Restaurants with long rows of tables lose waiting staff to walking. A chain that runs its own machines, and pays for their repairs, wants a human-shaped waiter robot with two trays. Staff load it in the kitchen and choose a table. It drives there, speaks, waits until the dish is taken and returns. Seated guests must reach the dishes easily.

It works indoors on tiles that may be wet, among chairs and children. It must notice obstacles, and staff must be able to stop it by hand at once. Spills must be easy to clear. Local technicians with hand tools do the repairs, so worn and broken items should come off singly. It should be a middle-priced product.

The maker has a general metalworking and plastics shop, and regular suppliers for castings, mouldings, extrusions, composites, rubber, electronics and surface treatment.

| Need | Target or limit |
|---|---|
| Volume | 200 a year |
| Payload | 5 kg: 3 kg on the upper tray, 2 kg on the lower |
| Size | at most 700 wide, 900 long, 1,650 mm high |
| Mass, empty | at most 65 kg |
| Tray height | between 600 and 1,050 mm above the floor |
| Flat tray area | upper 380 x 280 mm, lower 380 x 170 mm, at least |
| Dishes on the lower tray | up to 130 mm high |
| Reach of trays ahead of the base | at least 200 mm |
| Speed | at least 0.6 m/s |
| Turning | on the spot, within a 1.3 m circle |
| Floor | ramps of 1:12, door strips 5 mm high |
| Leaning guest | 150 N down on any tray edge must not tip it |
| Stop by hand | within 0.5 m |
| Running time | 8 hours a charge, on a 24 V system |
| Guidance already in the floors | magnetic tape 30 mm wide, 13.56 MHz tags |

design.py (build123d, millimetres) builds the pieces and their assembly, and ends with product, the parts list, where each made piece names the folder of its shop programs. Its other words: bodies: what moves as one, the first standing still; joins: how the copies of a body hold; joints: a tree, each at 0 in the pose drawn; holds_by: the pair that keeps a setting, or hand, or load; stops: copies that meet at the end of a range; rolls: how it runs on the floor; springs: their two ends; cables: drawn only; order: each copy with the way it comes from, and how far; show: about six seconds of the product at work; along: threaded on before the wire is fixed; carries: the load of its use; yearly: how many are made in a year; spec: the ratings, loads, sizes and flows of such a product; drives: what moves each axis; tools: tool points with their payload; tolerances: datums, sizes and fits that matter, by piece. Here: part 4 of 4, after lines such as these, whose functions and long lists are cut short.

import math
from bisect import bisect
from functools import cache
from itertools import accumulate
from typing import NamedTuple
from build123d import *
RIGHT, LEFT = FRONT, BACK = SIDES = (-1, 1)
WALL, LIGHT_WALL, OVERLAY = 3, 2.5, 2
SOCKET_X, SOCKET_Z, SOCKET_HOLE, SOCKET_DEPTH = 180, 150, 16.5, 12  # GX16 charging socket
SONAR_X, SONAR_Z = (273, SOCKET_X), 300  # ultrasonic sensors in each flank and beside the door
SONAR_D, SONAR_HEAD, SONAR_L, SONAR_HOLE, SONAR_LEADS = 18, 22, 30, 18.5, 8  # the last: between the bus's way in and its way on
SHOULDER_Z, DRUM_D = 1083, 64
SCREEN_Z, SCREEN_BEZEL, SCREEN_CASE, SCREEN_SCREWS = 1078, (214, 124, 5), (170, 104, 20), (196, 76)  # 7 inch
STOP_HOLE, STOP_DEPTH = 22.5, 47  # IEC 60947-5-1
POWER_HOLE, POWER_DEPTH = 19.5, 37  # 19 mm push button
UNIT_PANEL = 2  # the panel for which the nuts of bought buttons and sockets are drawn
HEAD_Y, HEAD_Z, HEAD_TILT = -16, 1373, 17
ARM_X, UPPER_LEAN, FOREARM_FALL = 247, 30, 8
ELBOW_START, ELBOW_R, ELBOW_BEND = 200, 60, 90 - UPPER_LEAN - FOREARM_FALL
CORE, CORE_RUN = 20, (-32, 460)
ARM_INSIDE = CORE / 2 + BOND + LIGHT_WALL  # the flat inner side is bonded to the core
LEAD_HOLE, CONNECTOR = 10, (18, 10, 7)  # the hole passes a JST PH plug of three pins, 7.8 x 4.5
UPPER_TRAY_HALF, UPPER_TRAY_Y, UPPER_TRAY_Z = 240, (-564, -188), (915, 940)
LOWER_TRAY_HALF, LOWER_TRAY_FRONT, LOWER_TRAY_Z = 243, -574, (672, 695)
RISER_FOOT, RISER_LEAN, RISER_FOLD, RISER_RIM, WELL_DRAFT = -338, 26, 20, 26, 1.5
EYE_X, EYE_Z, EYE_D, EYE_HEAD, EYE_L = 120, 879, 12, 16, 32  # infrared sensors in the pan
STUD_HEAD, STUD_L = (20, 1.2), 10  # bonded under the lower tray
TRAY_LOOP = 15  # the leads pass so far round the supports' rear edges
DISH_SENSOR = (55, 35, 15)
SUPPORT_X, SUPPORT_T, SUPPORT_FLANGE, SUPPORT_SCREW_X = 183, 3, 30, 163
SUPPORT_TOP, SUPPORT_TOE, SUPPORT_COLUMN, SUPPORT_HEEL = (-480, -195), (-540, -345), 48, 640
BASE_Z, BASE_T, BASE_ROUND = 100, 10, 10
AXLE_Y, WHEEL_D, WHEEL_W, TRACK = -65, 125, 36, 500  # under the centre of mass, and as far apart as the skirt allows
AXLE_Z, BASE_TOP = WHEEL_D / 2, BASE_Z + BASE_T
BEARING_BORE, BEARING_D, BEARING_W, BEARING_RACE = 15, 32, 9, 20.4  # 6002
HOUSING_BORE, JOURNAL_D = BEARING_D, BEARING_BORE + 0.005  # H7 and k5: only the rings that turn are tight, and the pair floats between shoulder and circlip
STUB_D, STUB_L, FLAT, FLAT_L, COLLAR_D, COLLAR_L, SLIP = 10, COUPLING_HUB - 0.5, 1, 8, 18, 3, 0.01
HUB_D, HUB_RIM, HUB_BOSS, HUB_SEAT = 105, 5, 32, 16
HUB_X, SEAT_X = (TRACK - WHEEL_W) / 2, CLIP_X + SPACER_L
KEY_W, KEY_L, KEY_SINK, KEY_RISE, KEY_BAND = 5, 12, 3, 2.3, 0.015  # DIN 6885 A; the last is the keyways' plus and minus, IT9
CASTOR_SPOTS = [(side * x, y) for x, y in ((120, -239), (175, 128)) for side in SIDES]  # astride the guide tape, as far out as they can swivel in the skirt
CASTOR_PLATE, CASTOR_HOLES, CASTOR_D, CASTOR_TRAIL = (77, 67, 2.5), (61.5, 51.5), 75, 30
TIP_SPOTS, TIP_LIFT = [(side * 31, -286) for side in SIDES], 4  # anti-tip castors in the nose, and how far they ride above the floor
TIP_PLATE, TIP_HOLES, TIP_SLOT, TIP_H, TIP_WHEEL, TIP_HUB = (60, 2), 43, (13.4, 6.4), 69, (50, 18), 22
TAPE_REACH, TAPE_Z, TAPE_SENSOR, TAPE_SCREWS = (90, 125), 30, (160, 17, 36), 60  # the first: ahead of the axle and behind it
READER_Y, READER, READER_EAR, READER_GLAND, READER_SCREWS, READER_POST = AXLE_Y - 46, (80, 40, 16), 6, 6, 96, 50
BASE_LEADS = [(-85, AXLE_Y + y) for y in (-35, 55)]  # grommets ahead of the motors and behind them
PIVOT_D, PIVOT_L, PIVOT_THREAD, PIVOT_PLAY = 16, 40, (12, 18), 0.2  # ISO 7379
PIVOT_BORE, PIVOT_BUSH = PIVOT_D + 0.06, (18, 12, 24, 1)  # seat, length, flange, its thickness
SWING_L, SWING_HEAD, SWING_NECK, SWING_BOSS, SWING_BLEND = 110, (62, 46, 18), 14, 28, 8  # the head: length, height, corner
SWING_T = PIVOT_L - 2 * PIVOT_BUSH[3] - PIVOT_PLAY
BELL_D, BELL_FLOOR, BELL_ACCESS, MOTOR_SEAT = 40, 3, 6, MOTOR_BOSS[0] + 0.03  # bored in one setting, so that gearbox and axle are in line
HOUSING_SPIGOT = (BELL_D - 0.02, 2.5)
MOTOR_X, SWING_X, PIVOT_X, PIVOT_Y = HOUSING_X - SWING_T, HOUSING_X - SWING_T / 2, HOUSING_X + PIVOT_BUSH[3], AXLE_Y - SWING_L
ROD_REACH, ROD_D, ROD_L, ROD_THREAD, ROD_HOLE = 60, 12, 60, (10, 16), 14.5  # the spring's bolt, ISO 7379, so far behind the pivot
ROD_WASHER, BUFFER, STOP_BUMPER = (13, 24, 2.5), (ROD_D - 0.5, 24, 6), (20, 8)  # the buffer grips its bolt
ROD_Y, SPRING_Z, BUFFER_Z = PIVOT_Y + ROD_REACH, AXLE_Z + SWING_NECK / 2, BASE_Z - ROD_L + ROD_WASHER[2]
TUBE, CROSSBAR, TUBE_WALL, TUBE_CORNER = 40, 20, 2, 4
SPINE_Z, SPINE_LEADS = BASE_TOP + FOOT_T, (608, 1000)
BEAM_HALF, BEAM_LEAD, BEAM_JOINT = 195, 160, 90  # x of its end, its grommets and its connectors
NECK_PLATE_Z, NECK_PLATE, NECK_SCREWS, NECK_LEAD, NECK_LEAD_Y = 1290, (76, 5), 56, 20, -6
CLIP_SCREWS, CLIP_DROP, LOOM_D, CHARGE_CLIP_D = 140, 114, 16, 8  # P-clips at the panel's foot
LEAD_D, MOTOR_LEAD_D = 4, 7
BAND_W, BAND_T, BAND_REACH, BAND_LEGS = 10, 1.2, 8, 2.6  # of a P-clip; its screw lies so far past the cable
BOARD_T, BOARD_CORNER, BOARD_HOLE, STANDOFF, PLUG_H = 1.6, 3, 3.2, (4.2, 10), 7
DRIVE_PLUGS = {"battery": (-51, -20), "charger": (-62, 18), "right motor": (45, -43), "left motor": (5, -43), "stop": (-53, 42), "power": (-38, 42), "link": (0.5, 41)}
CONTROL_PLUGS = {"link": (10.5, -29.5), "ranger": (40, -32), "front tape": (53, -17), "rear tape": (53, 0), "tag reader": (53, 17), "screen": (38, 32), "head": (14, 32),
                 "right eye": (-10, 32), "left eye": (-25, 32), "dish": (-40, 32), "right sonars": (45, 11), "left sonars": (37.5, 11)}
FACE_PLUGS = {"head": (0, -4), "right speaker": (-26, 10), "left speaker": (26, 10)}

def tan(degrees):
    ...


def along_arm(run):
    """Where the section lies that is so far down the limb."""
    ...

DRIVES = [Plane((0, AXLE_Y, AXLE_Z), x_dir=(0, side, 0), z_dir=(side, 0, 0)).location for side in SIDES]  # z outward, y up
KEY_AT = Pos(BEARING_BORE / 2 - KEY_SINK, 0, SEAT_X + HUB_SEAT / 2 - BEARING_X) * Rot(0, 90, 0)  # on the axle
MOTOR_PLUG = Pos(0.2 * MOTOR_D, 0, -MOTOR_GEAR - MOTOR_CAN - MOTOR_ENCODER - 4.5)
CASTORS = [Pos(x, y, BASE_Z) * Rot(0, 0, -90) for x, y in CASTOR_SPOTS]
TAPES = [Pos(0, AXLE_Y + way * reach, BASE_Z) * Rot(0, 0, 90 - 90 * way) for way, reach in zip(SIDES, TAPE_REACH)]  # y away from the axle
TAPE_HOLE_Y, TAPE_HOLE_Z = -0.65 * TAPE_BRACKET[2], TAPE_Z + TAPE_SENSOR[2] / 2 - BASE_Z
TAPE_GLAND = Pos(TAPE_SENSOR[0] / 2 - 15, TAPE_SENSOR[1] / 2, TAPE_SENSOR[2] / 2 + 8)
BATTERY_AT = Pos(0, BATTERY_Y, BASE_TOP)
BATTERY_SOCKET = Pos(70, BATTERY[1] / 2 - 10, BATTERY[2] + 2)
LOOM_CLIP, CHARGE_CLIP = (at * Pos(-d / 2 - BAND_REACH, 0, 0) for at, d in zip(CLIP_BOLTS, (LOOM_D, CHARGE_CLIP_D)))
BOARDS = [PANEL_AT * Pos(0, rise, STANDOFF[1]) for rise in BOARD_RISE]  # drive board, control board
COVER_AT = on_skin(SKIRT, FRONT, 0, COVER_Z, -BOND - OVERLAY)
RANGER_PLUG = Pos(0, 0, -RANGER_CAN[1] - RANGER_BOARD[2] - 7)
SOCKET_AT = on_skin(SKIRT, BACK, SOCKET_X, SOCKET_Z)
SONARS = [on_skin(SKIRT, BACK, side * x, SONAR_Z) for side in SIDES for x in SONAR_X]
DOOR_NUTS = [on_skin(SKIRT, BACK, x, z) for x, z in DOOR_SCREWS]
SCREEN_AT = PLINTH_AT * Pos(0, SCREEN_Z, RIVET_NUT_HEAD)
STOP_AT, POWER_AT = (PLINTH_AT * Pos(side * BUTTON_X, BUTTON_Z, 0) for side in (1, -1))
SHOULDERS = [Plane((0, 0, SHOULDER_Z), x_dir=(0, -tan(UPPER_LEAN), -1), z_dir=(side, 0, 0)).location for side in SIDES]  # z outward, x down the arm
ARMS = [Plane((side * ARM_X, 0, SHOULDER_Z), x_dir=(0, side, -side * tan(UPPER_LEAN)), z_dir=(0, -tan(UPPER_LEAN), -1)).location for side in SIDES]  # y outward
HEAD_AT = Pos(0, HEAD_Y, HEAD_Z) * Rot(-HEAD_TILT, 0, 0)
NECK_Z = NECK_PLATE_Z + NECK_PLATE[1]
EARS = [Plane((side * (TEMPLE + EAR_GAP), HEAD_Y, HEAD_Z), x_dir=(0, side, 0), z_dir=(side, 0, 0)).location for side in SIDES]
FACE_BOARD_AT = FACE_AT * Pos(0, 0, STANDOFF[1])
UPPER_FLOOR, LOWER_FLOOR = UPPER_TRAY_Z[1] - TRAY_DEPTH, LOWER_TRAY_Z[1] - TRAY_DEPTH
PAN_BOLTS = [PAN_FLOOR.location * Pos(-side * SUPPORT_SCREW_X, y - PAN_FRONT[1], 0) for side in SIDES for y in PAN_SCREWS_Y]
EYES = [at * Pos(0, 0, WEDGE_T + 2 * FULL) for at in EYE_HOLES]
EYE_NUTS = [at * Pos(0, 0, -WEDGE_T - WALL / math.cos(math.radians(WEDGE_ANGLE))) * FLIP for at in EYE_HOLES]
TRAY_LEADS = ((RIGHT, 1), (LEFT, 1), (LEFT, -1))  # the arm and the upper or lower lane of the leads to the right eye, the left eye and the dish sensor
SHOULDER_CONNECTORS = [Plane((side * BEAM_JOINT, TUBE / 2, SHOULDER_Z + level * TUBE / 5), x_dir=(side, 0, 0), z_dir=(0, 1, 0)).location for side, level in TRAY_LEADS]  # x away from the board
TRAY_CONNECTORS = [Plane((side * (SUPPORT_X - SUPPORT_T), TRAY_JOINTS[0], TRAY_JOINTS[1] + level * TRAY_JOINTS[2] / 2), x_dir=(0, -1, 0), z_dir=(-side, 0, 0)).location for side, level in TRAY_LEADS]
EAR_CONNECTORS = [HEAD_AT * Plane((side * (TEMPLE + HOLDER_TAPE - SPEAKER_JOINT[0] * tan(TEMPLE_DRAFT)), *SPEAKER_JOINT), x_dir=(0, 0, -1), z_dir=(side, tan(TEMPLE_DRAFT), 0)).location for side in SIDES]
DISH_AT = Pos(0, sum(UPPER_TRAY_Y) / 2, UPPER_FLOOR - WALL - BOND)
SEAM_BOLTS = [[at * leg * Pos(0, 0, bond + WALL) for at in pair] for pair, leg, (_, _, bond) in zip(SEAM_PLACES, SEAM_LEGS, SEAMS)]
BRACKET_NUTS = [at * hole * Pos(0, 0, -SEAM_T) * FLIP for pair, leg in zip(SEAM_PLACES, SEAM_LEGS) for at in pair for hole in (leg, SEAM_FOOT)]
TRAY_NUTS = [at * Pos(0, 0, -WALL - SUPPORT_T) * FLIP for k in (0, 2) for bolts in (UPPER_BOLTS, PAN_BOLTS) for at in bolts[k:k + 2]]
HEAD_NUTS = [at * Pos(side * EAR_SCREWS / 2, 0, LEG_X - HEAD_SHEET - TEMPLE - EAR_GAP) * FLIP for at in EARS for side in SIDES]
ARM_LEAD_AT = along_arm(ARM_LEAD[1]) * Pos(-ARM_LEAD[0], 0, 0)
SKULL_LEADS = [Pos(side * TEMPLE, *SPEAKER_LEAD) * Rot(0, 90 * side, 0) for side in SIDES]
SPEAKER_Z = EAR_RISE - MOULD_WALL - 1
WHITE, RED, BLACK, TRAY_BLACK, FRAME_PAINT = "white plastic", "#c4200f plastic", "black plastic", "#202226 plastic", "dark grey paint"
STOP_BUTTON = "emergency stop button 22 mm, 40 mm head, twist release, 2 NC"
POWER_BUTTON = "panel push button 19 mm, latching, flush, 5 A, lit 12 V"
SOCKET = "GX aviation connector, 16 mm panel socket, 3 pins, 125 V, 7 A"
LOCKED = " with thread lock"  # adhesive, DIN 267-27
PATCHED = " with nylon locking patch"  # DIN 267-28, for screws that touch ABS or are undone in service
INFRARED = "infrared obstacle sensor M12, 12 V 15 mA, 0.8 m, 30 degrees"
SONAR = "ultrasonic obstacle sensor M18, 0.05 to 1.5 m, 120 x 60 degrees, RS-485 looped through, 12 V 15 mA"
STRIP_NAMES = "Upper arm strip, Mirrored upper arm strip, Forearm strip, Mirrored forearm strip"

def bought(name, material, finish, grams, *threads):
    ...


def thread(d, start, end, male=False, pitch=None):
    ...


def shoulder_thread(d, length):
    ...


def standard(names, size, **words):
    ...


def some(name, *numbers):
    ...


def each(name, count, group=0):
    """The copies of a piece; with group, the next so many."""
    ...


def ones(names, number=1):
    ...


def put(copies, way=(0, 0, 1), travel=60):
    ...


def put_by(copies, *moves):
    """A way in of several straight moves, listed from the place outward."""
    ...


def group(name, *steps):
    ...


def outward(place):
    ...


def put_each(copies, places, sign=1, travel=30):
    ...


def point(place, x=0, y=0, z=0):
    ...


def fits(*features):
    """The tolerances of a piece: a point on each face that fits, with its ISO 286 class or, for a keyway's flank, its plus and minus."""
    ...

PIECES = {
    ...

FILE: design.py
    "Pivot screw": bought("shoulder screw 16 x 40, M12, ISO 7379, 12.9" + LOCKED, "alloy steel 12.9", "blackened steel", 108.2, shoulder_thread(*PIVOT_THREAD)),
    "Spring bolt": bought("shoulder screw 12 x 60, M10, ISO 7379, 12.9" + LOCKED, "alloy steel 12.9", "blackened steel", 75.7, shoulder_thread(*ROD_THREAD)),
    "Wheel washer": bought("large or penny washer M5, 20 x 1.2, zinc steel", "mild steel", "zinc steel", 2.8),
    "Buffer": bought("rubber washer 11.5 x 24 x 6, NBR 70", "rubber NBR", "black rubber", 2.5),
    "Plate grommet": {**bought("push-in rubber grommet with a tapered lip, 25 x 19, 10 mm panel", "rubber", "black rubber", 5), "flexible": True},
    **dict.fromkeys(("Spine grommet", "Beam grommet"), {**bought("push-in rubber grommet with a tapered lip, 25 x 19, 2 mm panel", "rubber", "black rubber", 3), "flexible": True}),
    "Neck grommet": {**bought("push-in rubber grommet with a tapered lip, 20 x 14, 7 mm panel", "rubber", "black rubber", 3), "flexible": True},
    "Lead connector": bought("in-line connector, JST PH plug and socket, 3 pins, 2 A, in a self-adhesive holder", "PA6", BLACK, 1.2),
    "Tray stud": bought("bonding stud M4 x 10, perforated head 20 x 1.2", "stainless steel 304", "stainless steel", 3.5, thread(4, (0, 0, 0), (0, 0, -STUD_L), True)),
    "Loom clip": {**bought("nylon P-clip 16 mm, 10 wide, M4, black", "pa6", "black plastic", 1.15), "flexible": True},
    "Charge lead clip": {**bought("nylon P-clip 8 mm, 10 wide, M4, black", "pa6", "black plastic", 0.75), "flexible": True},
    "Tape sensor": bought("magnetic guide tape sensor, 16 Hall points, RS-485, 12 V 40 mA", "potted aluminium case", "black paint", 170,
                          *(thread(4, (side * TAPE_SCREWS / 2, 0, 0), (side * TAPE_SCREWS / 2, 9, 0)) for side in SIDES)),
    "Tag reader": bought("RFID floor tag reader 13.56 MHz, RS-485, 12 V 80 mA", "ABS", "grey plastic", 90),
    "Reader spacer": bought("nylon spacer 4.2 x 10 x 50", "PA6", "white plastic", 3.7),
    "Battery": bought("lithium iron phosphate battery 24 V 25 Ah, with protection board and thermistor", "ABS case", "#1f4f9c plastic", 6000),
    "Battery pad": bought("self-adhesive foam pad 190 x 70 x 6", "foam", "black foam", 5),
    "Hem tape": bought("double-sided acrylic foam tape 25 x 30 x 3", "foam", "white foam", 1.6),
    "Ultrasonic sensor": bought("ultrasonic ranging module, two 16 mm cans, 0.03 to 4 m, 60 degrees, 5 V 15 mA", "aluminium and FR4", "aluminium", 12),
    "Infrared sensor": bought(INFRARED, "nickel brass", "#7a1218 plastic", 14, thread(EYE_D, (0, 0, 0), (0, 0, -EYE_L), True, 1)),
    "Infrared sensor nut": bought(INFRARED, "nickel brass", "nickel", 4, thread(EYE_D, (0, 0, 0), (0, 0, 4), pitch=1)),
    "Skirt sensor": bought(SONAR, "PBT", WHITE, 14, thread(SONAR_D, (0, 0, 0), (0, 0, -SONAR_L), True, 1)),
    "Skirt sensor nut": bought(SONAR, "PA6", WHITE, 1, thread(SONAR_D, (0, 0, 0), (0, 0, 5), pitch=1)),
    "Dish sensor": bought("flat capacitive proximity sensor, adjustable, range 25 mm, 12 V 10 mA", "PBT", BLACK, 40),
    "Touch screen": bought("7 inch serial touch screen in a panel-mount case, 12 V 0.3 A", "ABS and glass", "#10131c plastic", 420),
    "Loudspeaker": bought("voice loudspeaker with film cone, 40 mm, 8 ohm, 1 W", "zinc steel", "black", 11),
    "Emergency stop body": bought(STOP_BUTTON, "pa6", "yellow plastic", 14, thread(22, (0, 0, -13), (0, 0, -0.5), True, 1.5)),
    "Emergency stop head": bought(STOP_BUTTON, "pa6", "red plastic", 14),
    "Emergency stop nut": bought(STOP_BUTTON, "pa6", "grey plastic", 4, thread(22, (0, 0, -UNIT_PANEL - 6), (0, 0, -UNIT_PANEL), pitch=1.5)),
    "Emergency stop contacts": bought(STOP_BUTTON, "pa6", "grey plastic", 28),
    "Power switch": bought(POWER_BUTTON, "stainless steel 304", "stainless steel", 21.6, thread(19, (0, 0, 0), (0, 0, -16), True, 1)),
    "Power button": bought(POWER_BUTTON, "stainless steel 304", "stainless steel", 3.6),
    "Power switch nut": bought(POWER_BUTTON, "nickel brass", "nickel", 4.2, thread(19, (0, 0, -UNIT_PANEL), (0, 0, -UNIT_PANEL - 3), pitch=1)),
    "Charging socket": bought(SOCKET, "zinc alloy, nickel plated", "nickel", 12, thread(16, (0, 0, 0), (0, 0, 11.5), True, 1)),
    "Socket nut": bought(SOCKET, "brass, nickel plated", "nickel", 1.4, thread(16, (0, 0, UNIT_PANEL), (0, 0, UNIT_PANEL + 2), pitch=1)),
    "Rivet nut": bought("blind rivet nut M4, flat head, sheet 0.5-3, steel", "zinc steel", "zinc steel", 1.4, thread(4, (0, 0, -5.5), (0, 0, -10))),
    "Cap spacer": bought("nylon spacer 4.2 x 10 x 30", "PA6", "white plastic", 2.2),
    **standard("Stop bumper", "FOOT 20x8"),
    **standard("Block dowel, Shoulder dowel", "ISO2338 6x16"),
    **standard("Standoff", "STANDOFF M3x10"),
    **standard("Set screw", "ISO4026 M4x8" + LOCKED),
    **standard("Motor screw, Sensor screw", "ISO4762 M4x10" + LOCKED),
    **standard("Crossbar screw", "ISO4762 M4x25" + PATCHED),
    **standard("Reader screw", "ISO4762 M4x60" + PATCHED),
    **standard("Cap screw", "ISO4762 M4x60" + PATCHED, finish="stainless steel"),
    **standard("Sensor bracket screw", "ISO4762 M5x8" + LOCKED),
    **standard("Battery stop screw, Neck screw", "ISO4762 M5x8" + PATCHED),
    **standard("Strap screw, Hem screw", "ISO4762 M5x12" + PATCHED),
    **standard("Wheel screw", "ISO4762 M5x12" + LOCKED),
    **standard("Housing screw", "ISO4762 M5x16" + LOCKED),
    **standard("Shoulder bolt", "ISO4762 M6x12" + LOCKED),
    **standard("Anti-tip screw, Ballast screw", "ISO4762 M6x40" + LOCKED),
    **standard("Bar bolt", "ISO4762 M8x16" + LOCKED),
    **standard("Block screw", "ISO4762 M8x25" + LOCKED),
    **standard("Castor bolt", "ISO4762 M8x25"),
    **standard("Foot bolt", "ISO4762 M8x30"),
    **standard("Board screw", "ISO7380 M3x6"),
    **standard("Seam screw, Clip screw", "ISO7380 M4x8" + PATCHED, finish="stainless steel"),
    **standard("Tray screw", "ISO7380 M4x8" + PATCHED, finish="blackened steel"),
    **standard("Ear screw", "ISO7380 M4x12" + PATCHED, finish="stainless steel"),
    **standard("Door screw, Panel screw, Screen screw", "ISO7380 M4x16" + PATCHED, finish="stainless steel"),
    **standard("Ultrasonic sensor screw", "TAPPING 2.9x9.5"),
    **standard("Stud nut", "ISO10511 M4"),
    **standard("Castor nut, Foot nut", "ISO7040 M8"),
    **standard("Buffer washer", "ISO7089 M12"),
    **standard("Anti-tip washer, Ballast washer", "ISO7089 M6"),
    **standard("Hem washer", "ISO7089 M5"),
    **standard("Sensor washer, Crossbar washer, Clip washer, Stud washer", "ISO7089 M4"),
    **standard("Bracket clinch nut, Tray clinch nut, Head clinch nut, Panel clinch nut", "CLINCH M4"),
}

HANDS, ENDS = ("Right", "Left"), ("front", "rear")
CROSSBAR_NAMES = ones("Hem crossbar, Hip crossbar, Waist crossbar, Chest crossbar")
SHELL_BRACKETS = [*each("Seam bracket", 6), *each("Shoulder bracket", 2)]
CORNERS = [f"{end} {hand.lower()}" for end in ENDS for hand in HANDS]


def wheel_body(k):
    return [*ones("Axle, Gearbox shaft, Coupling motor hub, Coupling spider, Coupling axle hub, Key, Wheel hub, Tyre, Wheel washer, Wheel screw", k + 1),
            *each("Set screw", 2, k), *each("Bearing inner ring", 2, k), *each("Bearing spacer", 2, k)]


def swing_body(k):
    return [*ones("Swing arm, Gearbox, Motor, Bearing housing, Circlip", k + 1), *each("Pivot bush", 2, k), *each("Bearing outer ring", 2, k), *each("Motor screw", 4, k), *each("Housing screw", 4, k)]


ABOVE, BELOW, AHEAD, BEHIND = (0, 0, 1), (0, 0, -1), (0, -1, 0), (0, 1, 0)


def drive_steps(k, side):
    out, inward, n = (side, 0, 0), (-side, 0, 0), k + 1
    bearings = [ones("Bearing inner ring, Bearing outer ring", 2 * k + j) for j in (1, 2)]
    spacers, set_screws, bushes, name = each("Bearing spacer", 2, k), each("Set screw", 2, k), each("Pivot bush", 2, k), HANDS[k].lower()
    return [
        group(f"{name} wheel", put(f"Wheel hub-{n}"), put(f"Tyre-{n}", out)),
        group(f"{name} axle", put(f"Axle-{n}"), put(bearings[0], out), put(spacers[0], out), put(bearings[1], out),
              put(ones("Coupling motor hub, Coupling spider, Coupling axle hub", n), inward), put(set_screws[1], BELOW)),
        group(f"{name} housing", put(f"Bearing housing-{n}"), put(f"@{name} axle", out, 70), put(f"Circlip-{n}", out)),
        group(f"{name} block", put(f"Pivot block-{n}"), put(each("Block dowel", 2, k), ABOVE, 20)),
        group(f"{name} drive", put(f"Swing arm-{n}"), put(bushes[0], inward, 20), put(bushes[1], out, 20), put(ones("Gearbox, Motor, Gearbox shaft", n), inward), put(each("Motor screw", 4, k), out),
              put(f"@{name} housing", out), put(each("Housing screw", 4, k), out), put(set_screws[0], BELOW), put(spacers[1], out), put(f"Key-{n}", BELOW, 30), put(f"@{name} wheel", out),
              put(f"Wheel washer-{n}", out), put(f"Wheel screw-{n}", out), put(f"@{name} block", out), put(f"Pivot screw-{n}", inward, 70), put(f"Wheel spring-{n}")),
        group(f"{name} spring bolt", put(f"Spring bolt-{n}"), put(f"Buffer washer-{n}", ABOVE, 80), put(f"Buffer-{n}", ABOVE, 80)),
        put(f"Stop bumper-{n}", BELOW), put(f"@{name} drive", BELOW, 40), put(each("Block screw", 2, k)), put(f"@{name} spring bolt", BELOW, 80),
    ]


def arm_steps(k, side):
    """The arm's leads are laid beside its core, plugs and all, before the strips and the outer half are bonded on."""
    out, inward, hand, n = (side, 0, 0), (-side, 0, 0), HANDS[k], k + 1
    return [
        group(f"{hand} core", put(f"{hand} arm core-1"), put(each("Tray bar", 2, k), inward)),
        group(f"{hand} arm", put(f"@{hand} core"), put(f"{hand} inner arm-1", inward, 80), put(ones(STRIP_NAMES, n), out), put(f"{hand} outer arm-1", out)),
        put(f"@{hand} arm", out, 80), put(each("Shoulder bolt", 2, k), out),
        put(f"Cap spacer-{n}", out), put(f"Shoulder cap-{n}", out), put(f"Cap screw-{n}", out),
    ]


def castor_steps(k):
    return [put(ones("Castor plate, Castor fork, Castor wheel", k + 1), BELOW), put(each("Castor bolt", 4, k)),
            *(put_by(each("Castor nut", 2, 2 * k + j), (0, 0, -14), (side * 30, 0, 0), (0, 0, -100)) for j, side in enumerate(SIDES))]


def bar_bolts(k, side):
    return put_by(each("Bar bolt", 2, k), (-side * 45, 0, 0), (0, 0, 150))


def shell_screws(levels):
    """The screws that draw a front shell's brackets against the crossbars."""
    return [put([copy for level in levels for copy in each(name, 2, level)], BEHIND, 40) for name in ("Crossbar washer", "Crossbar screw")]


def with_nuts(sheet, nuts, places):
    """A sheet, with its clinch nuts pressed in on the bench."""
    return group(sheet.lower(), put(sheet), *put_each(nuts, places, 1, 12))


def bracket_steps(half):
    """The four brackets of the skirt or of the torso."""
    return [put(f"@{name.lower()}", BEHIND) for name in SHELL_BRACKETS[4 * half:4 * half + 4]]


BRACKET_SETS = [(name, each("Bracket clinch nut", 2, k)) for k, name in enumerate(SHELL_BRACKETS)]
SUPPORT_SETS = [(f"{hand} tray support-1", each("Tray clinch nut", 4, k)) for k, hand in enumerate(HANDS)]
HEAD_AHEAD = Plane(HEAD_AT).y_dir * -1
ORDER = [
    group("frame", put("Spine foot-1"), put("Spine-1"), put(each("Gusset", 3)), put("Shoulder beam-1"), put("Neck post-1"), put("Neck plate-1"),
          *put_each(each("Shoulder hub", 2), SHOULDERS), put(CROSSBAR_NAMES, BEHIND)),
    group("fitted frame", put("@frame"), *(put(each("Shoulder dowel", 2, k), (side, 0, 0), 20) for k, side in enumerate(SIDES)),
          put([*each("Spine grommet", 2), *each("Beam grommet", 2), *some("Rivet nut", 7, 8), *each("Lead connector", 3)], BEHIND, 20)),
    put("Base plate-1"), put(each("Plate grommet", 2), ABOVE, 20), *(step for k in range(len(CASTORS)) for step in castor_steps(k)),
    put(each("Anti-tip post", 8), BELOW), *(put(ones("Anti-tip fork, Anti-tip wheel", n), BELOW) for n in (1, 2)), put(each("Anti-tip washer", 8), BELOW), put(each("Anti-tip screw", 8), BELOW),
    put("Ballast-1", BELOW), put(each("Ballast washer", 4), BELOW), put(each("Ballast screw", 4), BELOW),
    put("@fitted frame"), put(each("Foot bolt", 4), BELOW), *(put_by(each("Foot nut", 2, k), (0, 0, 18), (side * 300, 0, 0)) for k, side in enumerate(SIDES)),
    *(step for k, side in enumerate(SIDES) for step in drive_steps(k, side)),
    *(step for k, way in enumerate(SIDES) for step in (
        group(f"{ENDS[k]} tape sensor", put(f"Sensor bracket-{k + 1}"), put(f"Tape sensor-{k + 1}", (0, way, 0)), put(each("Sensor washer", 2, k), (0, -way, 0)), put(each("Sensor screw", 2, k), (0, -way, 0))),
        put(f"@{ENDS[k]} tape sensor", BELOW, 100), put(each("Sensor bracket screw", 2, k), BELOW))),
    put(each("Reader spacer", 2), BELOW), put("Tag reader-1", BELOW), put(each("Reader screw", 2), BELOW, 70),
    put("Battery stop-1", BEHIND), put(each("Battery stop screw", 2)),
    group("boards", put("Board panel-1"), put([*each("Standoff", 8), *each("Panel clinch nut", 2)], AHEAD, 20), put(ones("Drive board, Control board"), BEHIND),
          put([*each("Board screw", 8), *ones("Loom clip, Charge lead clip")], BEHIND), put(each("Clip washer", 2), BEHIND), put(each("Clip screw", 2), BEHIND)),
    put("@boards", BEHIND), put(each("Panel screw", 2), BEHIND),
    *(with_nuts(name, nuts, BRACKET_NUTS[2 * k:]) for k, (name, nuts) in enumerate(BRACKET_SETS)),
    group("chest", put("Torso front-1"), put("Collar front-1", BEHIND, 150), *bracket_steps(1), *put_each(ones("Right shoulder trim, Left shoulder trim"), SHOULDERS)),
    put("@chest", AHEAD, 200), *shell_screws((2, 3)),
    group("ranger", put("Sensor cover-1"), put("Ultrasonic sensor-1", BEHIND), put(each("Ultrasonic sensor screw", 2), BEHIND)),
    group("front", put("Skirt front-1"), put("Apron-1", AHEAD, 300), put("@ranger", BEHIND), *bracket_steps(0), put(each("Hem tape", 4), BEHIND), put(each("Hem bracket", 4), BEHIND)),
    put("@front", AHEAD, 350), *shell_screws((0, 1)), put(each("Hem washer", 8), BELOW), put(each("Hem screw", 8), BELOW),
    *(with_nuts(name, nuts, TRAY_NUTS[4 * k:]) for k, (name, nuts) in enumerate(SUPPORT_SETS)),
    group("pan", put("Tray pan-1"), *put_each(each("Sensor wedge", 2), EYES), *put_each(each("Infrared sensor", 2), EYES, 1, 40),
          *put_each(each("Sensor wedge", 2, 1), EYE_NUTS), *put_each(each("Infrared sensor nut", 2), EYE_NUTS)),
    group("trays", put("Lower tray-1"), put(each("Tray stud", 4), BELOW), *(put_by([f"@{name.lower()}"], (0, 0, -STUD_L - 0.5), (0, 330, 0)) for name, _ in SUPPORT_SETS),
          put(each("Stud washer", 4), BELOW), put(each("Stud nut", 4), BELOW), *put_each(each("Lead connector", 3, 1), TRAY_CONNECTORS),
          put("@pan", AHEAD, 300), *put_each(each("Tray screw", 4, 1), PAN_BOLTS)),
    *arm_steps(1, LEFT), put("@trays", (RIGHT, 0, 0), 80), bar_bolts(1, LEFT), *arm_steps(0, RIGHT), bar_bolts(0, RIGHT),
    group("back", put("Torso back-1"), put("Collar back-1", AHEAD, 120), put(each("Rivet nut", 4, 2), BEHIND, 20),
          put(ones("Emergency stop body, Emergency stop head"), BEHIND), put("Emergency stop nut-1", AHEAD), put("Emergency stop contacts-1", AHEAD),
          put(ones("Power switch, Power button"), BEHIND), put("Power switch nut-1", AHEAD), *put_each(ones("Right back trim, Left back trim"), SHOULDERS)),
    put("@back", BEHIND, 200), *put_each(each("Seam screw", 4, 1), [*SEAM_BOLTS[2], *SEAM_BOLTS[3]]), put("Touch screen-1", BEHIND), put(each("Screen screw", 4), BEHIND),
    group("skirt back", put("Skirt back-1"), *put_each(each("Rivet nut", 6), DOOR_NUTS), put("Charging socket-1", outward(SOCKET_AT) * -1, 30), put("Socket nut-1", outward(SOCKET_AT), 30),
          *put_each(each("Skirt sensor", 4), SONARS, 1, 40), *put_each(each("Skirt sensor nut", 4), SONARS, -1)),
    put("@skirt back", BEHIND, 260), *put_each(each("Seam screw", 4), [*SEAM_BOLTS[0], *SEAM_BOLTS[1]]),
    group("upper tray", put("Upper tray-1"), put("Dish sensor-1", BELOW)), put("@upper tray"), put(each("Tray screw", 4)),
    group("face board", put("Head bracket-1"), *put_each(each("Head clinch nut", 4), HEAD_NUTS, 1, 12), put(each("Standoff", 4, 2), BEHIND, 20), put("Face board-1", AHEAD), put(each("Board screw", 4, 2), AHEAD)),
    group("face", put("Face shell-1"), put("Visor-1", BEHIND, 130)),
    put("Skull-1", ABOVE, 80), put("@face board", AHEAD, 150), put([*each("Neck screw", 2), "Neck grommet-1"], ABOVE, 20), *put_each(some("Lead connector", 7, 8), EAR_CONNECTORS),
    put("@face", HEAD_AHEAD, 130),
    *(step for k, side in enumerate(SIDES) for step in (
        group(f"{HANDS[k]} ear", put(f"Ear-{k + 1}"), put(f"Loudspeaker-{k + 1}", (-side, 0, 0))), put(f"@{HANDS[k]} ear", (side, 0, 0)), put(each("Ear screw", 2, k), (side, 0, 0)))),
    put("Battery-1", BEHIND, 200), put("Battery stop-2", BEHIND), put(each("Battery stop screw", 2, 1), ABOVE, 20),
    group("strap", put("Battery strap-1"), put("Battery pad-1", BELOW)), put_by(["@strap"], (0, 0, 10), (0, 200, 0)), put(each("Strap screw", 4), ABOVE, 20),  # its screws draw the pad down on the battery
    put("Battery door-1", BEHIND), *put_each(each("Door screw", 6), DOOR_NUTS), put("Tray liner-1"),
]


def joined(how, *pairs):
    """Joins of one kind; a pair is a copy and the copies that are fast to it."""
    return [[first, other, how] for first, others in pairs for other in others]


JOINS = [
    # MIG welds, in a jig
    *joined("weld", ("Spine foot-1", ["Spine-1", *each("Gusset", 3)]), ("Spine-1", [*each("Gusset", 3), "Shoulder beam-1", *CROSSBAR_NAMES[:3]]),
            ("Shoulder beam-1", ["Neck post-1", *each("Shoulder hub", 2)]), ("Neck post-1", ["Neck plate-1", CROSSBAR_NAMES[3]]),
            *((f"{hand} arm core-1", each("Tray bar", 2, k)) for k, hand in enumerate(HANDS))),
    # The bushes are sold oversize, and the clinch nuts and standoffs are knurled; all are drawn at their holes' sizes
    *joined("press", *((f"{seat}-{k + 1}", each(name, 2, k)) for k in range(2)
                       for seat, name in (("Axle", "Bearing inner ring"), ("Swing arm", "Pivot bush"), ("Pivot block", "Block dowel"), ("Shoulder hub", "Shoulder dowel"))), *BRACKET_SETS, *SUPPORT_SETS,
            ("Board panel-1", [*each("Standoff", 8), *each("Panel clinch nut", 2)]), ("Head bracket-1", [*each("Standoff", 4, 2), *each("Head clinch nut", 4)])),
    *joined("snap", ("Base plate-1", each("Plate grommet", 2)), ("Spine-1", each("Spine grommet", 2)), ("Shoulder beam-1", each("Beam grommet", 2)), ("Neck plate-1", ["Neck grommet-1"])),
    *joined("crimp", ("Skirt back-1", each("Rivet nut", 6)), ("Spine-1", some("Rivet nut", 7, 8)), ("Torso back-1", each("Rivet nut", 4, 2))),
    # Toughened methacrylate adhesive, with the shells pressed together in nests and the brackets and studs bedded in it; cyanoacrylate for the buffers; pad, tapes, bumpers and connectors are self-adhesive.
    *joined("glue", ("Skirt front-1", ["Apron-1", *SHELL_BRACKETS[:4], *each("Hem tape", 4)]), ("Apron-1", ["Sensor cover-1"]), ("Torso back-1", ones("Collar back, Right back trim, Left back trim")),
            ("Torso front-1", [*ones("Collar front, Right shoulder trim, Left shoulder trim"), *SHELL_BRACKETS[4:]]), ("Face shell-1", ["Visor-1"]), ("Upper tray-1", ["Dish sensor-1"]),
            *((f"{hand} inner arm-1", ones(f"{hand} arm core, {hand} outer arm")) for hand in HANDS), *((f"Ear-{n}", [f"Loudspeaker-{n}"]) for n in (1, 2)),
            *((f"{hand} {half} arm-1", ones(STRIP_NAMES, n)) for n, hand in enumerate(HANDS, 1) for half in ("inner", "outer")), *((f"Hem bracket-{n}", [f"Hem tape-{n}"]) for n in range(1, 5)),
            *((f"Wheel hub-{n}", [f"Tyre-{n}"]) for n in (1, 2)), ("Base plate-1", each("Stop bumper", 2)), ("Battery strap-1", ["Battery pad-1"]),
            *((f"Buffer washer-{n}", [f"Buffer-{n}"]) for n in (1, 2)), ("Lower tray-1", each("Tray stud", 4)), ("Shoulder beam-1", each("Lead connector", 3)),
            ("Right tray support-1", ["Lead connector-4"]), ("Left tray support-1", some("Lead connector", 5, 6)), ("Skull-1", some("Lead connector", 7, 8))),
    *joined("rests", ("Tray liner-1", ["Upper tray-1"])),
]


def cable(d, *corners, first_on=(), finish="black rubber"):
    """A cable along straight runs, bent round their corners. Its first corners may be on moving bodies; the rest is on the chassis."""
    corners = [Vector(p) for p in corners]
    ways = [(b - a).normalized() for a, b in zip(corners, corners[1:])]
    stops = [(0, corners[0], ways[0])]
    for k, (a, b) in enumerate(zip(ways, ways[1:]), 1):
        reach = 3.3 * d * tan(a.get_angle(b) / 2)
        stops += [(k, corners[k] - a * reach, a), (k, corners[k] + b * reach, b)] if reach > 1 else [(k, corners[k], a + b)]
    stops.append((len(ways), corners[-1], ways[-1]))
    return {"d": d, "finish": finish, "through": [[first_on[k] if k < len(first_on) else "chassis", [round(v, 2) for v in p], [round(v, 3) for v in way.normalized()]] for k, p, way in stops]}


def from_plug(board, spot, rise=24):
    """The way out of a plug on a board."""
    return [point(board, *spot, BOARD_T + z) for z in (PLUG_H, PLUG_H + rise)]


def lane(k, count, radius=5.8):
    """A cable's place in a grommet, beside the others."""
    return Vector(radius, 0).rotate(Axis.Z, 360 * k / count)


def through_clip(centre, board, spot):
    """Up through a P-clip, and round the board's edge to a plug."""
    plug = from_plug(board, spot)
    beside = Vector(centre.X, plug[1].Y, centre.Z + 45)
    climb = [Vector(centre.X, plug[1].Y, plug[1].Z - 30)] if plug[1].Z > beside.Z + 60 else []
    return [centre - Vector(0, 0, 20), centre + Vector(0, 0, 18), beside, *climb, *plug[::-1]]


LOOM_LANES = {"right motor": (-3.5, -2.8), "left motor": (3.5, -2.8), "rear tape": (-5.1, 3.1), "front tape": (-2, 5.6), "tag reader": (2, 5.6), "right sonars": (5.1, 3.1), "ranger": (0, 1.8)}


def in_loom(name):
    return point(LOOM_CLIP, z=LOOM_D / 2 + BAND_T) + Vector(LOOM_LANES[name])


def in_charge_clip(side):
    return point(CHARGE_CLIP, side * LEAD_D / 2, z=CHARGE_CLIP_D / 2 + BAND_T)


def up_grommet(grommet, quarter, z):
    """From under the base plate up through it."""
    return [Vector(*BASE_LEADS[grommet], height) + lane(quarter, 4) for height in (z, 260)]


def from_below(name, grommet, quarter, start):
    return cable(LEAD_D, *start, *up_grommet(grommet, quarter, start[-1].Z), *through_clip(in_loom(name), BOARDS[1], CONTROL_PLUGS[name]))


def up_spine(k, d, board, spot, *onward, leaves=False):
    """From a plug into the spine and up; it leaves by the upper grommet, or runs on into the shoulder beam."""
    (x, z, _), plug = lane(k, 7), from_plug(board, spot)
    inside = [(x, plug[1].Y, SPINE_LEADS[0] + z), (x, -z - 3, SPINE_LEADS[0] + z)]
    top = [(x, -z - 3, SPINE_LEADS[1] + z), (x, 48, SPINE_LEADS[1] + z)] if leaves else [(x, -z - 3, SHOULDER_Z - TUBE)]
    return cable(d, *plug, *inside, *top, *onward)


def at_connector(place, end, run=12):
    """The way into the board's end (-1) or the far end (1) of a connector."""
    return [point(place, end * (CONNECTOR[0] / 2 + x), 0, CONNECTOR[2] / 2) for x in (run, 0)]


def to_shoulder(k, slot, name):
    side, _ = TRAY_LEADS[k]
    return up_spine(slot, 2.5, BOARDS[1], CONTROL_PLUGS[name], (side * TUBE, TUBE, SHOULDER_Z - TUBE), *at_connector(SHOULDER_CONNECTORS[k], -1), leaves=True)


def down_arm(k):
    """From the shoulder's connector into the beam's end, through the hub, down the arm beside its core, and round the tray's support to its connector."""
    (side, level), start, end = TRAY_LEADS[k], at_connector(SHOULDER_CONNECTORS[k], 1)[::-1], at_connector(TRAY_CONNECTORS[k], -1)
    shift, beside = 1.3 * level, CORE / 2 + 3
    hub = [point(SHOULDERS[1], -shift, -beside, x) for x in (BEAM_LEAD, ARM_X)]
    loop = [Vector(x, TUBE - 4, hub[0].Z - 3) for x in (BEAM_LEAD - 25, BEAM_LEAD)]
    limb = [point(ARMS[1] * along_arm(run), -beside - 2, shift) for run in (30, ELBOW_START, ELBOW_START + 27, ELBOW_START + 54)]
    out = [point(ARMS[1] * ARM_LEAD_AT, -shift, -x) for x in (0, 2 * ARM_INSIDE)]
    bow = [Vector(SUPPORT_X + u * TRAY_LOOP, SUPPORT_TOP[1] + v * TRAY_LOOP, out[0].Z) for u, v in ((1, 1), (-1, 1), (-1, 0))]
    return cable(2.5, *start, *(Vector(side * p.X, p.Y, p.Z) for p in (*loop, *hub, *limb, *out, *bow)), *end)


def in_tray(k, *onward):
    return cable(2.5, *at_connector(TRAY_CONNECTORS[k], 1, 20)[::-1], *onward)


def tail(place, depth, run=20):
    """The way into the back of a sensor or button."""
    return [point(place, z=-depth - run), point(place, z=-depth)]


def to_speaker(k, side, pole):
    """One core from the face board out through the skull to the connector under the ear, and one from there to the loudspeaker."""
    plug, hole, joint = from_plug(FACE_BOARD_AT, FACE_PLUGS[f"{HANDS[k].lower()} speaker"], 10), point(HEAD_AT * SKULL_LEADS[k]), EAR_CONNECTORS[k]
    over, last = plug[1] + Vector(0, 0, 25), at_connector(joint, 1, 5)[::-1]
    way = [*plug, over, Vector(side * 70, hole.Y, over.Z - 8), hole - Vector(side * 15, 0, 0), hole + Vector(side * 5, 0, 0), *at_connector(joint, -1, 6)]
    beside = [Vector(side, 0, 0)] * 2 + [Vector(side, -1, 0)] + [Vector(0, -1, 0)] * 5
    ways = zip(way, beside), zip([*last, Vector(point(EARS[k], z=SPEAKER_Z - 3.5).X, HEAD_Y + 3, HEAD_Z - 14)], beside[3:])
    return [cable(1.2, *(p + aside * (pole * 1.25) for p, aside in way), finish="red plastic" if pole > 0 else "black plastic") for way in ways]


def motor_lead(k, side):
    """Its loop under the plate gives with the swing arm."""
    mouth, hand = point(DRIVES[k] * Pos(0, 0, MOTOR_X) * MOTOR_PLUG), HANDS[k].lower()
    rise, clip, plug = up_grommet(1, 2 - side, AXLE_Z), in_loom(f"{hand} motor"), from_plug(BOARDS[0], DRIVE_PLUGS[f"{hand} motor"], 55)
    start, arch = [mouth, *(Vector(side * 20, y, AXLE_Z) for y in (mouth.Y, rise[0].Y))], plug[1] + Vector(0, 0, 50 + 10 * k)
    return cable(MOTOR_LEAD_D, *start, *rise, clip - Vector(0, 0, 20), (clip.X, clip.Y, arch.Z), arch, *plug[::-1], first_on=[f"{hand} swing arm"] * 2)


def sonar_leads(k, side):
    """From the board to the sensor in the flank, and on to the one beside the door."""
    (flank, rear), name = SONARS[2 * k:2 * k + 2], f"{HANDS[k].lower()} sonars"
    way_in, way_on = (tail(flank * Pos(way * side * SONAR_LEADS / 2, 0, 0), SONAR_L)[::-1] for way in SIDES)
    clip = in_charge_clip(1) if side == LEFT else in_loom(name)
    return [cable(LEAD_D, *way_in, (side * 140, clip.Y, SONAR_Z), *through_clip(clip, BOARDS[1], CONTROL_PLUGS[name])), cable(LEAD_D, *way_on, *tail(rear, SONAR_L))]


def tape_start(k):
    gland = point(TAPES[k] * Pos(0, 0, TAPE_HOLE_Z) * TAPE_GLAND)
    return [gland, Vector(gland.X, gland.Y, BASE_Z - 12), Vector(gland.X, (AXLE_Y - 70, BASE_LEADS[1][1])[k], BASE_Z - 12)]


READER_TOP = Vector(0, READER_Y, BASE_Z - READER_POST + READER_GLAND)
LOAD_SOCKET = point(BATTERY_AT * BATTERY_SOCKET)
BATTERY_PLUG, HEAD_PLUG = from_plug(BOARDS[0], DRIVE_PLUGS["battery"], 60), from_plug(FACE_BOARD_AT, FACE_PLUGS["head"], 16)

# Rails: 24 V from the battery, fused at 15 A on the drive board; through the supply relay to the two H bridges (4.7 A each at most); through a 2 A fuse and
# the power switch to 12 V 2 A (screen, tape sensors, tag reader, skirt and tray sensors, button lamp) and 5 V 0.1 A (encoders). On the control board,
# 5 V 1 A (ultrasonic sensor, amplifier, eyes) and 3.3 V 0.1 A.
# Stop button: four cores. One contact drops the supply relay; the other drops both motor relays, which part the motors from the bridges and brake them through
# resistors, as they do whenever the power is off. The logic stays alive, and reads the bridges' rail (for a welded contact) and both motor currents (for a stall).
# Each motor and its encoder: one cable of 2 x 0.75 and 4 x 0.34 mm2 to the drive board, crimped in JST VH contacts.
# Skirt sensors: RS-485, one chain a side; they stop a turn or a run backward before it meets anything, and so does a sensor that fails to answer.
# Tape sensors and tag reader: RS-485 to the control board. Ultrasonic sensor, screen and face board: one cable each to the control board.
# Infrared and dish sensors: likewise, parted at the shoulder and in the tray. Loudspeakers: from the face board, parted under the ears.
# Charger, 29.2 V 3 A: through a 5 A fuse and a 10 A diode on the drive board, so that the socket's pins are dead. Its plug ties the third pin to minus, which holds all relays off.
# Plugs: like plugs have like pins. Battery XT30, charger VH 3, motors VH 6, stop button XA 4, power switch Micro-Fit 2 x 2, RS-485 XH 4, tray sensors XH 3, head XH 5,
# ultrasonic sensor PH 4, screen PH 6.
# Inside the frame's tubes and hubs, where no grommet can be fitted, the leads run in a braided sleeve that is not drawn
CABLES = [
    cable(6, LOAD_SOCKET, LOAD_SOCKET + Vector(0, 0, 36), *BATTERY_PLUG[::-1], finish="red rubber"),
    cable(LEAD_D, *tail(SOCKET_AT, SOCKET_DEPTH + WALL)[::-1], (165, 150, SOCKET_Z + 10), (165, 150, 240), (140, 50, 290),
          *through_clip(in_charge_clip(-1), BOARDS[0], DRIVE_PLUGS["charger"]), finish="red rubber"),
    cable(1.2, *from_plug(BOARDS[0], DRIVE_PLUGS["link"], 12), *from_plug(BOARDS[1], CONTROL_PLUGS["link"], 12)[::-1], finish="grey plastic"),
    from_below("rear tape", 1, 0, tape_start(1)),
    from_below("front tape", 0, 3, tape_start(0)),
    from_below("tag reader", 0, 1, [READER_TOP, Vector(0, READER_Y, BASE_Z - 16)]),
    *(motor_lead(k, side) for k, side in enumerate(SIDES)),
    *(lead for k, side in enumerate(SIDES) for lead in sonar_leads(k, side)),
    cable(3, *tail(COVER_AT * RANGER_PLUG, 0, 16)[::-1], (0, -270, 215), (-55, -120, 270), *through_clip(in_loom("ranger"), BOARDS[1], CONTROL_PLUGS["ranger"])),
    up_spine(4, 4, BOARDS[0], DRIVE_PLUGS["stop"], *tail(STOP_AT * Pos(0, -14, 0), STOP_DEPTH, 22), leaves=True),
    up_spine(6, 4, BOARDS[0], DRIVE_PLUGS["power"], *tail(POWER_AT, POWER_DEPTH, 28), leaves=True),
    up_spine(2, 4, BOARDS[1], CONTROL_PLUGS["screen"], *tail(SCREEN_AT * Pos(0, -35, 0), SCREEN_CASE[2], 35), leaves=True),
    up_spine(5, 4, BOARDS[1], CONTROL_PLUGS["head"], (0, NECK_LEAD_Y, SHOULDER_Z + TUBE), (0, NECK_LEAD_Y, NECK_Z + 25), (45, -60, NECK_Z + 40), (30, HEAD_PLUG[1].Y, NECK_Z + 42), *HEAD_PLUG[::-1]),
    *(to_shoulder(k, slot, name) for k, (slot, name) in enumerate(((3, "right eye"), (1, "left eye"), (0, "dish")))),
    *(down_arm(k) for k in range(len(TRAY_LEADS))),
    *(in_tray(k, *tail(at, EYE_L)) for k, at in enumerate(EYES)),
    in_tray(2, *(point(DISH_AT, x, 0, -DISH_SENSOR[2] / 2) for x in (DISH_SENSOR[0] + 20, DISH_SENSOR[0] / 2))),
    *(core for k, side in enumerate(SIDES) for pole in (1, -1) for core in to_speaker(k, side, pole)),
]


def swing_to(reach, height, face):
    """Degrees through which a swing arm turns until a face, so far off its middle, meets the rim of a stop at this reach and height from the pivot."""
    return round(math.degrees(math.acos(face / math.hypot(reach, height)) - math.atan2(reach, height)), 1)


SWING_UP = swing_to(SWING_L + 0.42 * STOP_BUMPER[0], BASE_Z - STOP_BUMPER[1] - AXLE_Z, SWING_HEAD[1] / 2)

SWING_DOWN = swing_to(ROD_REACH + BUFFER[1] / 2, AXLE_Z - BUFFER_Z - BUFFER[2], SWING_NECK / 2)
WHEELS = [(hand.lower(), side, n) for n, (hand, side) in enumerate(zip(HANDS, SIDES), 1)]
ON_THE_SPOT = {f"{corner} swivel": round(math.degrees(math.atan2(AXLE_Y - y, -x))) for corner, (x, y) in zip(CORNERS, CASTOR_SPOTS)}  # the castors in a turn to the left

product = {
    "name": "Humanoid waiter robot with two trays",
    "yearly": 200,
    "pieces": PIECES,
    "bodies": {
        "chassis": ["Base plate-1"],
        **{f"{hand} swing arm": swing_body(n - 1) for hand, _, n in WHEELS},
        **{f"{hand} wheel": wheel_body(n - 1) for hand, _, n in WHEELS},
        "stop button": ["Emergency stop head-1"],
        "power button": ["Power button-1"],
        **{f"{corner} castor": [f"Castor fork-{n}"] for n, corner in enumerate(CORNERS, 1)},
        **{f"{corner} castor wheel": [f"Castor wheel-{n}"] for n, corner in enumerate(CORNERS, 1)},
        **{f"{hand} anti-tip wheel": [f"Anti-tip wheel-{n}"] for hand, _, n in WHEELS},
    },
    "joins": JOINS,
    "joints": [
        # A swing arm drops when a sill or a ramp lifts the chassis by its castors
        *({"name": f"{hand} swing arm", "type": "hinge", "on": "chassis", "moves": f"{hand} swing arm", "at": [side * SWING_X, PIVOT_Y, AXLE_Z], "axis": [1, 0, 0],
           "range": [-SWING_DOWN, SWING_UP], "holds_by": "load"} for hand, side, _ in WHEELS),
        *({"name": f"{hand} wheel", "type": "hinge", "on": f"{hand} swing arm", "moves": f"{hand} wheel", "at": [side * TRACK / 2, AXLE_Y, AXLE_Z], "axis": [1, 0, 0]} for hand, side, _ in WHEELS),
        *({"name": f"{corner} swivel", "type": "hinge", "on": "chassis", "moves": f"{corner} castor", "at": [x, y, BASE_Z], "axis": [0, 0, 1]} for corner, (x, y) in zip(CORNERS, CASTOR_SPOTS)),
        *({"name": f"{corner} castor wheel", "type": "hinge", "on": f"{corner} castor", "moves": f"{corner} castor wheel", "at": [x, y + CASTOR_TRAIL, CASTOR_D / 2], "axis": [1, 0, 0]}
          for corner, (x, y) in zip(CORNERS, CASTOR_SPOTS)),
        *({"name": f"{hand} anti-tip wheel", "type": "hinge", "on": "chassis", "moves": f"{hand} anti-tip wheel", "at": [*spot, TIP_LIFT + TIP_WHEEL[0] / 2], "axis": [1, 0, 0]}
          for (hand, _, _), spot in zip(WHEELS, TIP_SPOTS)),
        # Both buttons latch inside their bought units, and the stop is freed by a twist; only their strokes are listed
        *({"name": name, "type": "slide", "on": "chassis", "moves": name, "at": list(at.position), "axis": [0, -1, 0], "range": [0, travel]}
          for name, at, travel in (("stop button", STOP_AT, 5), ("power button", POWER_AT, 2.5))),
    ],
    "stops": [
        *({"joint": f"{hand} swing arm", "at": SWING_UP, "between": [f"Swing arm-{n}", f"Stop bumper-{n}"]} for hand, _, n in WHEELS),
        *({"joint": f"{hand} swing arm", "at": -SWING_DOWN, "between": [f"Swing arm-{n}", f"Buffer-{n}"]} for hand, _, n in WHEELS),
    ],
    "springs": [{"copy": f"Wheel spring-{n}", "from": [f"{hand} swing arm", [side * SWING_X, ROD_Y, SPRING_Z]], "to": ["chassis", [side * SWING_X, ROD_Y, BASE_Z]]} for hand, side, n in WHEELS],
    "rolls": {"along": [0, -1, 0], "wheels": [*([f"{hand} wheel", f"Tyre-{n}"] for hand, _, n in WHEELS), *([f"{corner} castor wheel", f"Castor wheel-{n}"] for n, corner in enumerate(CORNERS, 1))]},
    # Rated is the motors' own torque at 2.8 A, at which a bridge loses 1.6 W; peak is at the bridges' limit of 4.7 A. The motors brake electrically, and have no holding brake:
    # it can be pushed when it is off, and is parked on level floors only
    "drives": [{"joint": f"{hand} wheel", "by": [f"Gearbox-{n}", f"Gearbox shaft-{n}"], "rated": 2.7, "peak": 4.5, "speed": 660, "brake": False} for hand, _, n in WHEELS],
    "tools": [{"on": "Upper tray-1", "at": [0, sum(UPPER_TRAY_Y) / 2, UPPER_FLOOR], "payload_kg": 3}, {"on": "Lower tray-1", "at": [0, (LOWER_TRAY_FRONT + RISER_FOOT) / 2, LOWER_FLOOR], "payload_kg": 2}],
    "carries": [{"on": ["Upper tray-1"], "newtons": 30}, {"on": ["Lower tray-1"], "newtons": 20}],
    "cables": CABLES,
    "order": ORDER,
    "show": [
        {"light": True, "seconds": 0.5},
        {"move": {"roll": 800}, "seconds": 2.4},
        {"move": {"right wheel": 280, "left wheel": -280, **ON_THE_SPOT}, "seconds": 1.6},
        {"move": {"right wheel": 0, "left wheel": 0, **{name: angle - math.copysign(180, angle) for name, angle in ON_THE_SPOT.items()}}, "seconds": 1.6},
    ],
    "tolerances": {
        "Bearing housing": fits(((HOUSING_BORE / 2, 0, BEARING_W), "H7"), ((HOUSING_SPIGOT[0] / 2, 0, -1), "h7")),
        "Swing arm": fits(((BELL_D / 2, 0, SWING_T - 2), "H7"), ((MOTOR_SEAT / 2, 0, BELL_FLOOR / 2), "H7"), ((SWING_L + PIVOT_BUSH[0] / 2, 0, SWING_T / 2), "H7")),
        "Axle": fits(((JOURNAL_D / 2, 0, BEARING_W), "js5"), (((SLIP - BEARING_BORE) / 2, 0, KEY_AT.position.Z), "h6"), (((SLIP - STUB_D) / 2, 0, -COLLAR_L - STUB_L / 2), "h7"),
                     (point(KEY_AT, 0, KEY_W / 2, KEY_SINK / 2), KEY_BAND)),
        "Wheel hub": fits(((-BEARING_BORE / 2, 0, SEAT_X - HUB_X + HUB_SEAT / 2), "H7"), (((BEARING_BORE + KEY_RISE) / 2, KEY_W / 2, SEAT_X - HUB_X + HUB_SEAT / 2), KEY_BAND)),
    },
    "spec": {"size": [598, 810, 1494], "grams": 62000, "volts": 24, "watts": 65, "run_hours": 8},
}
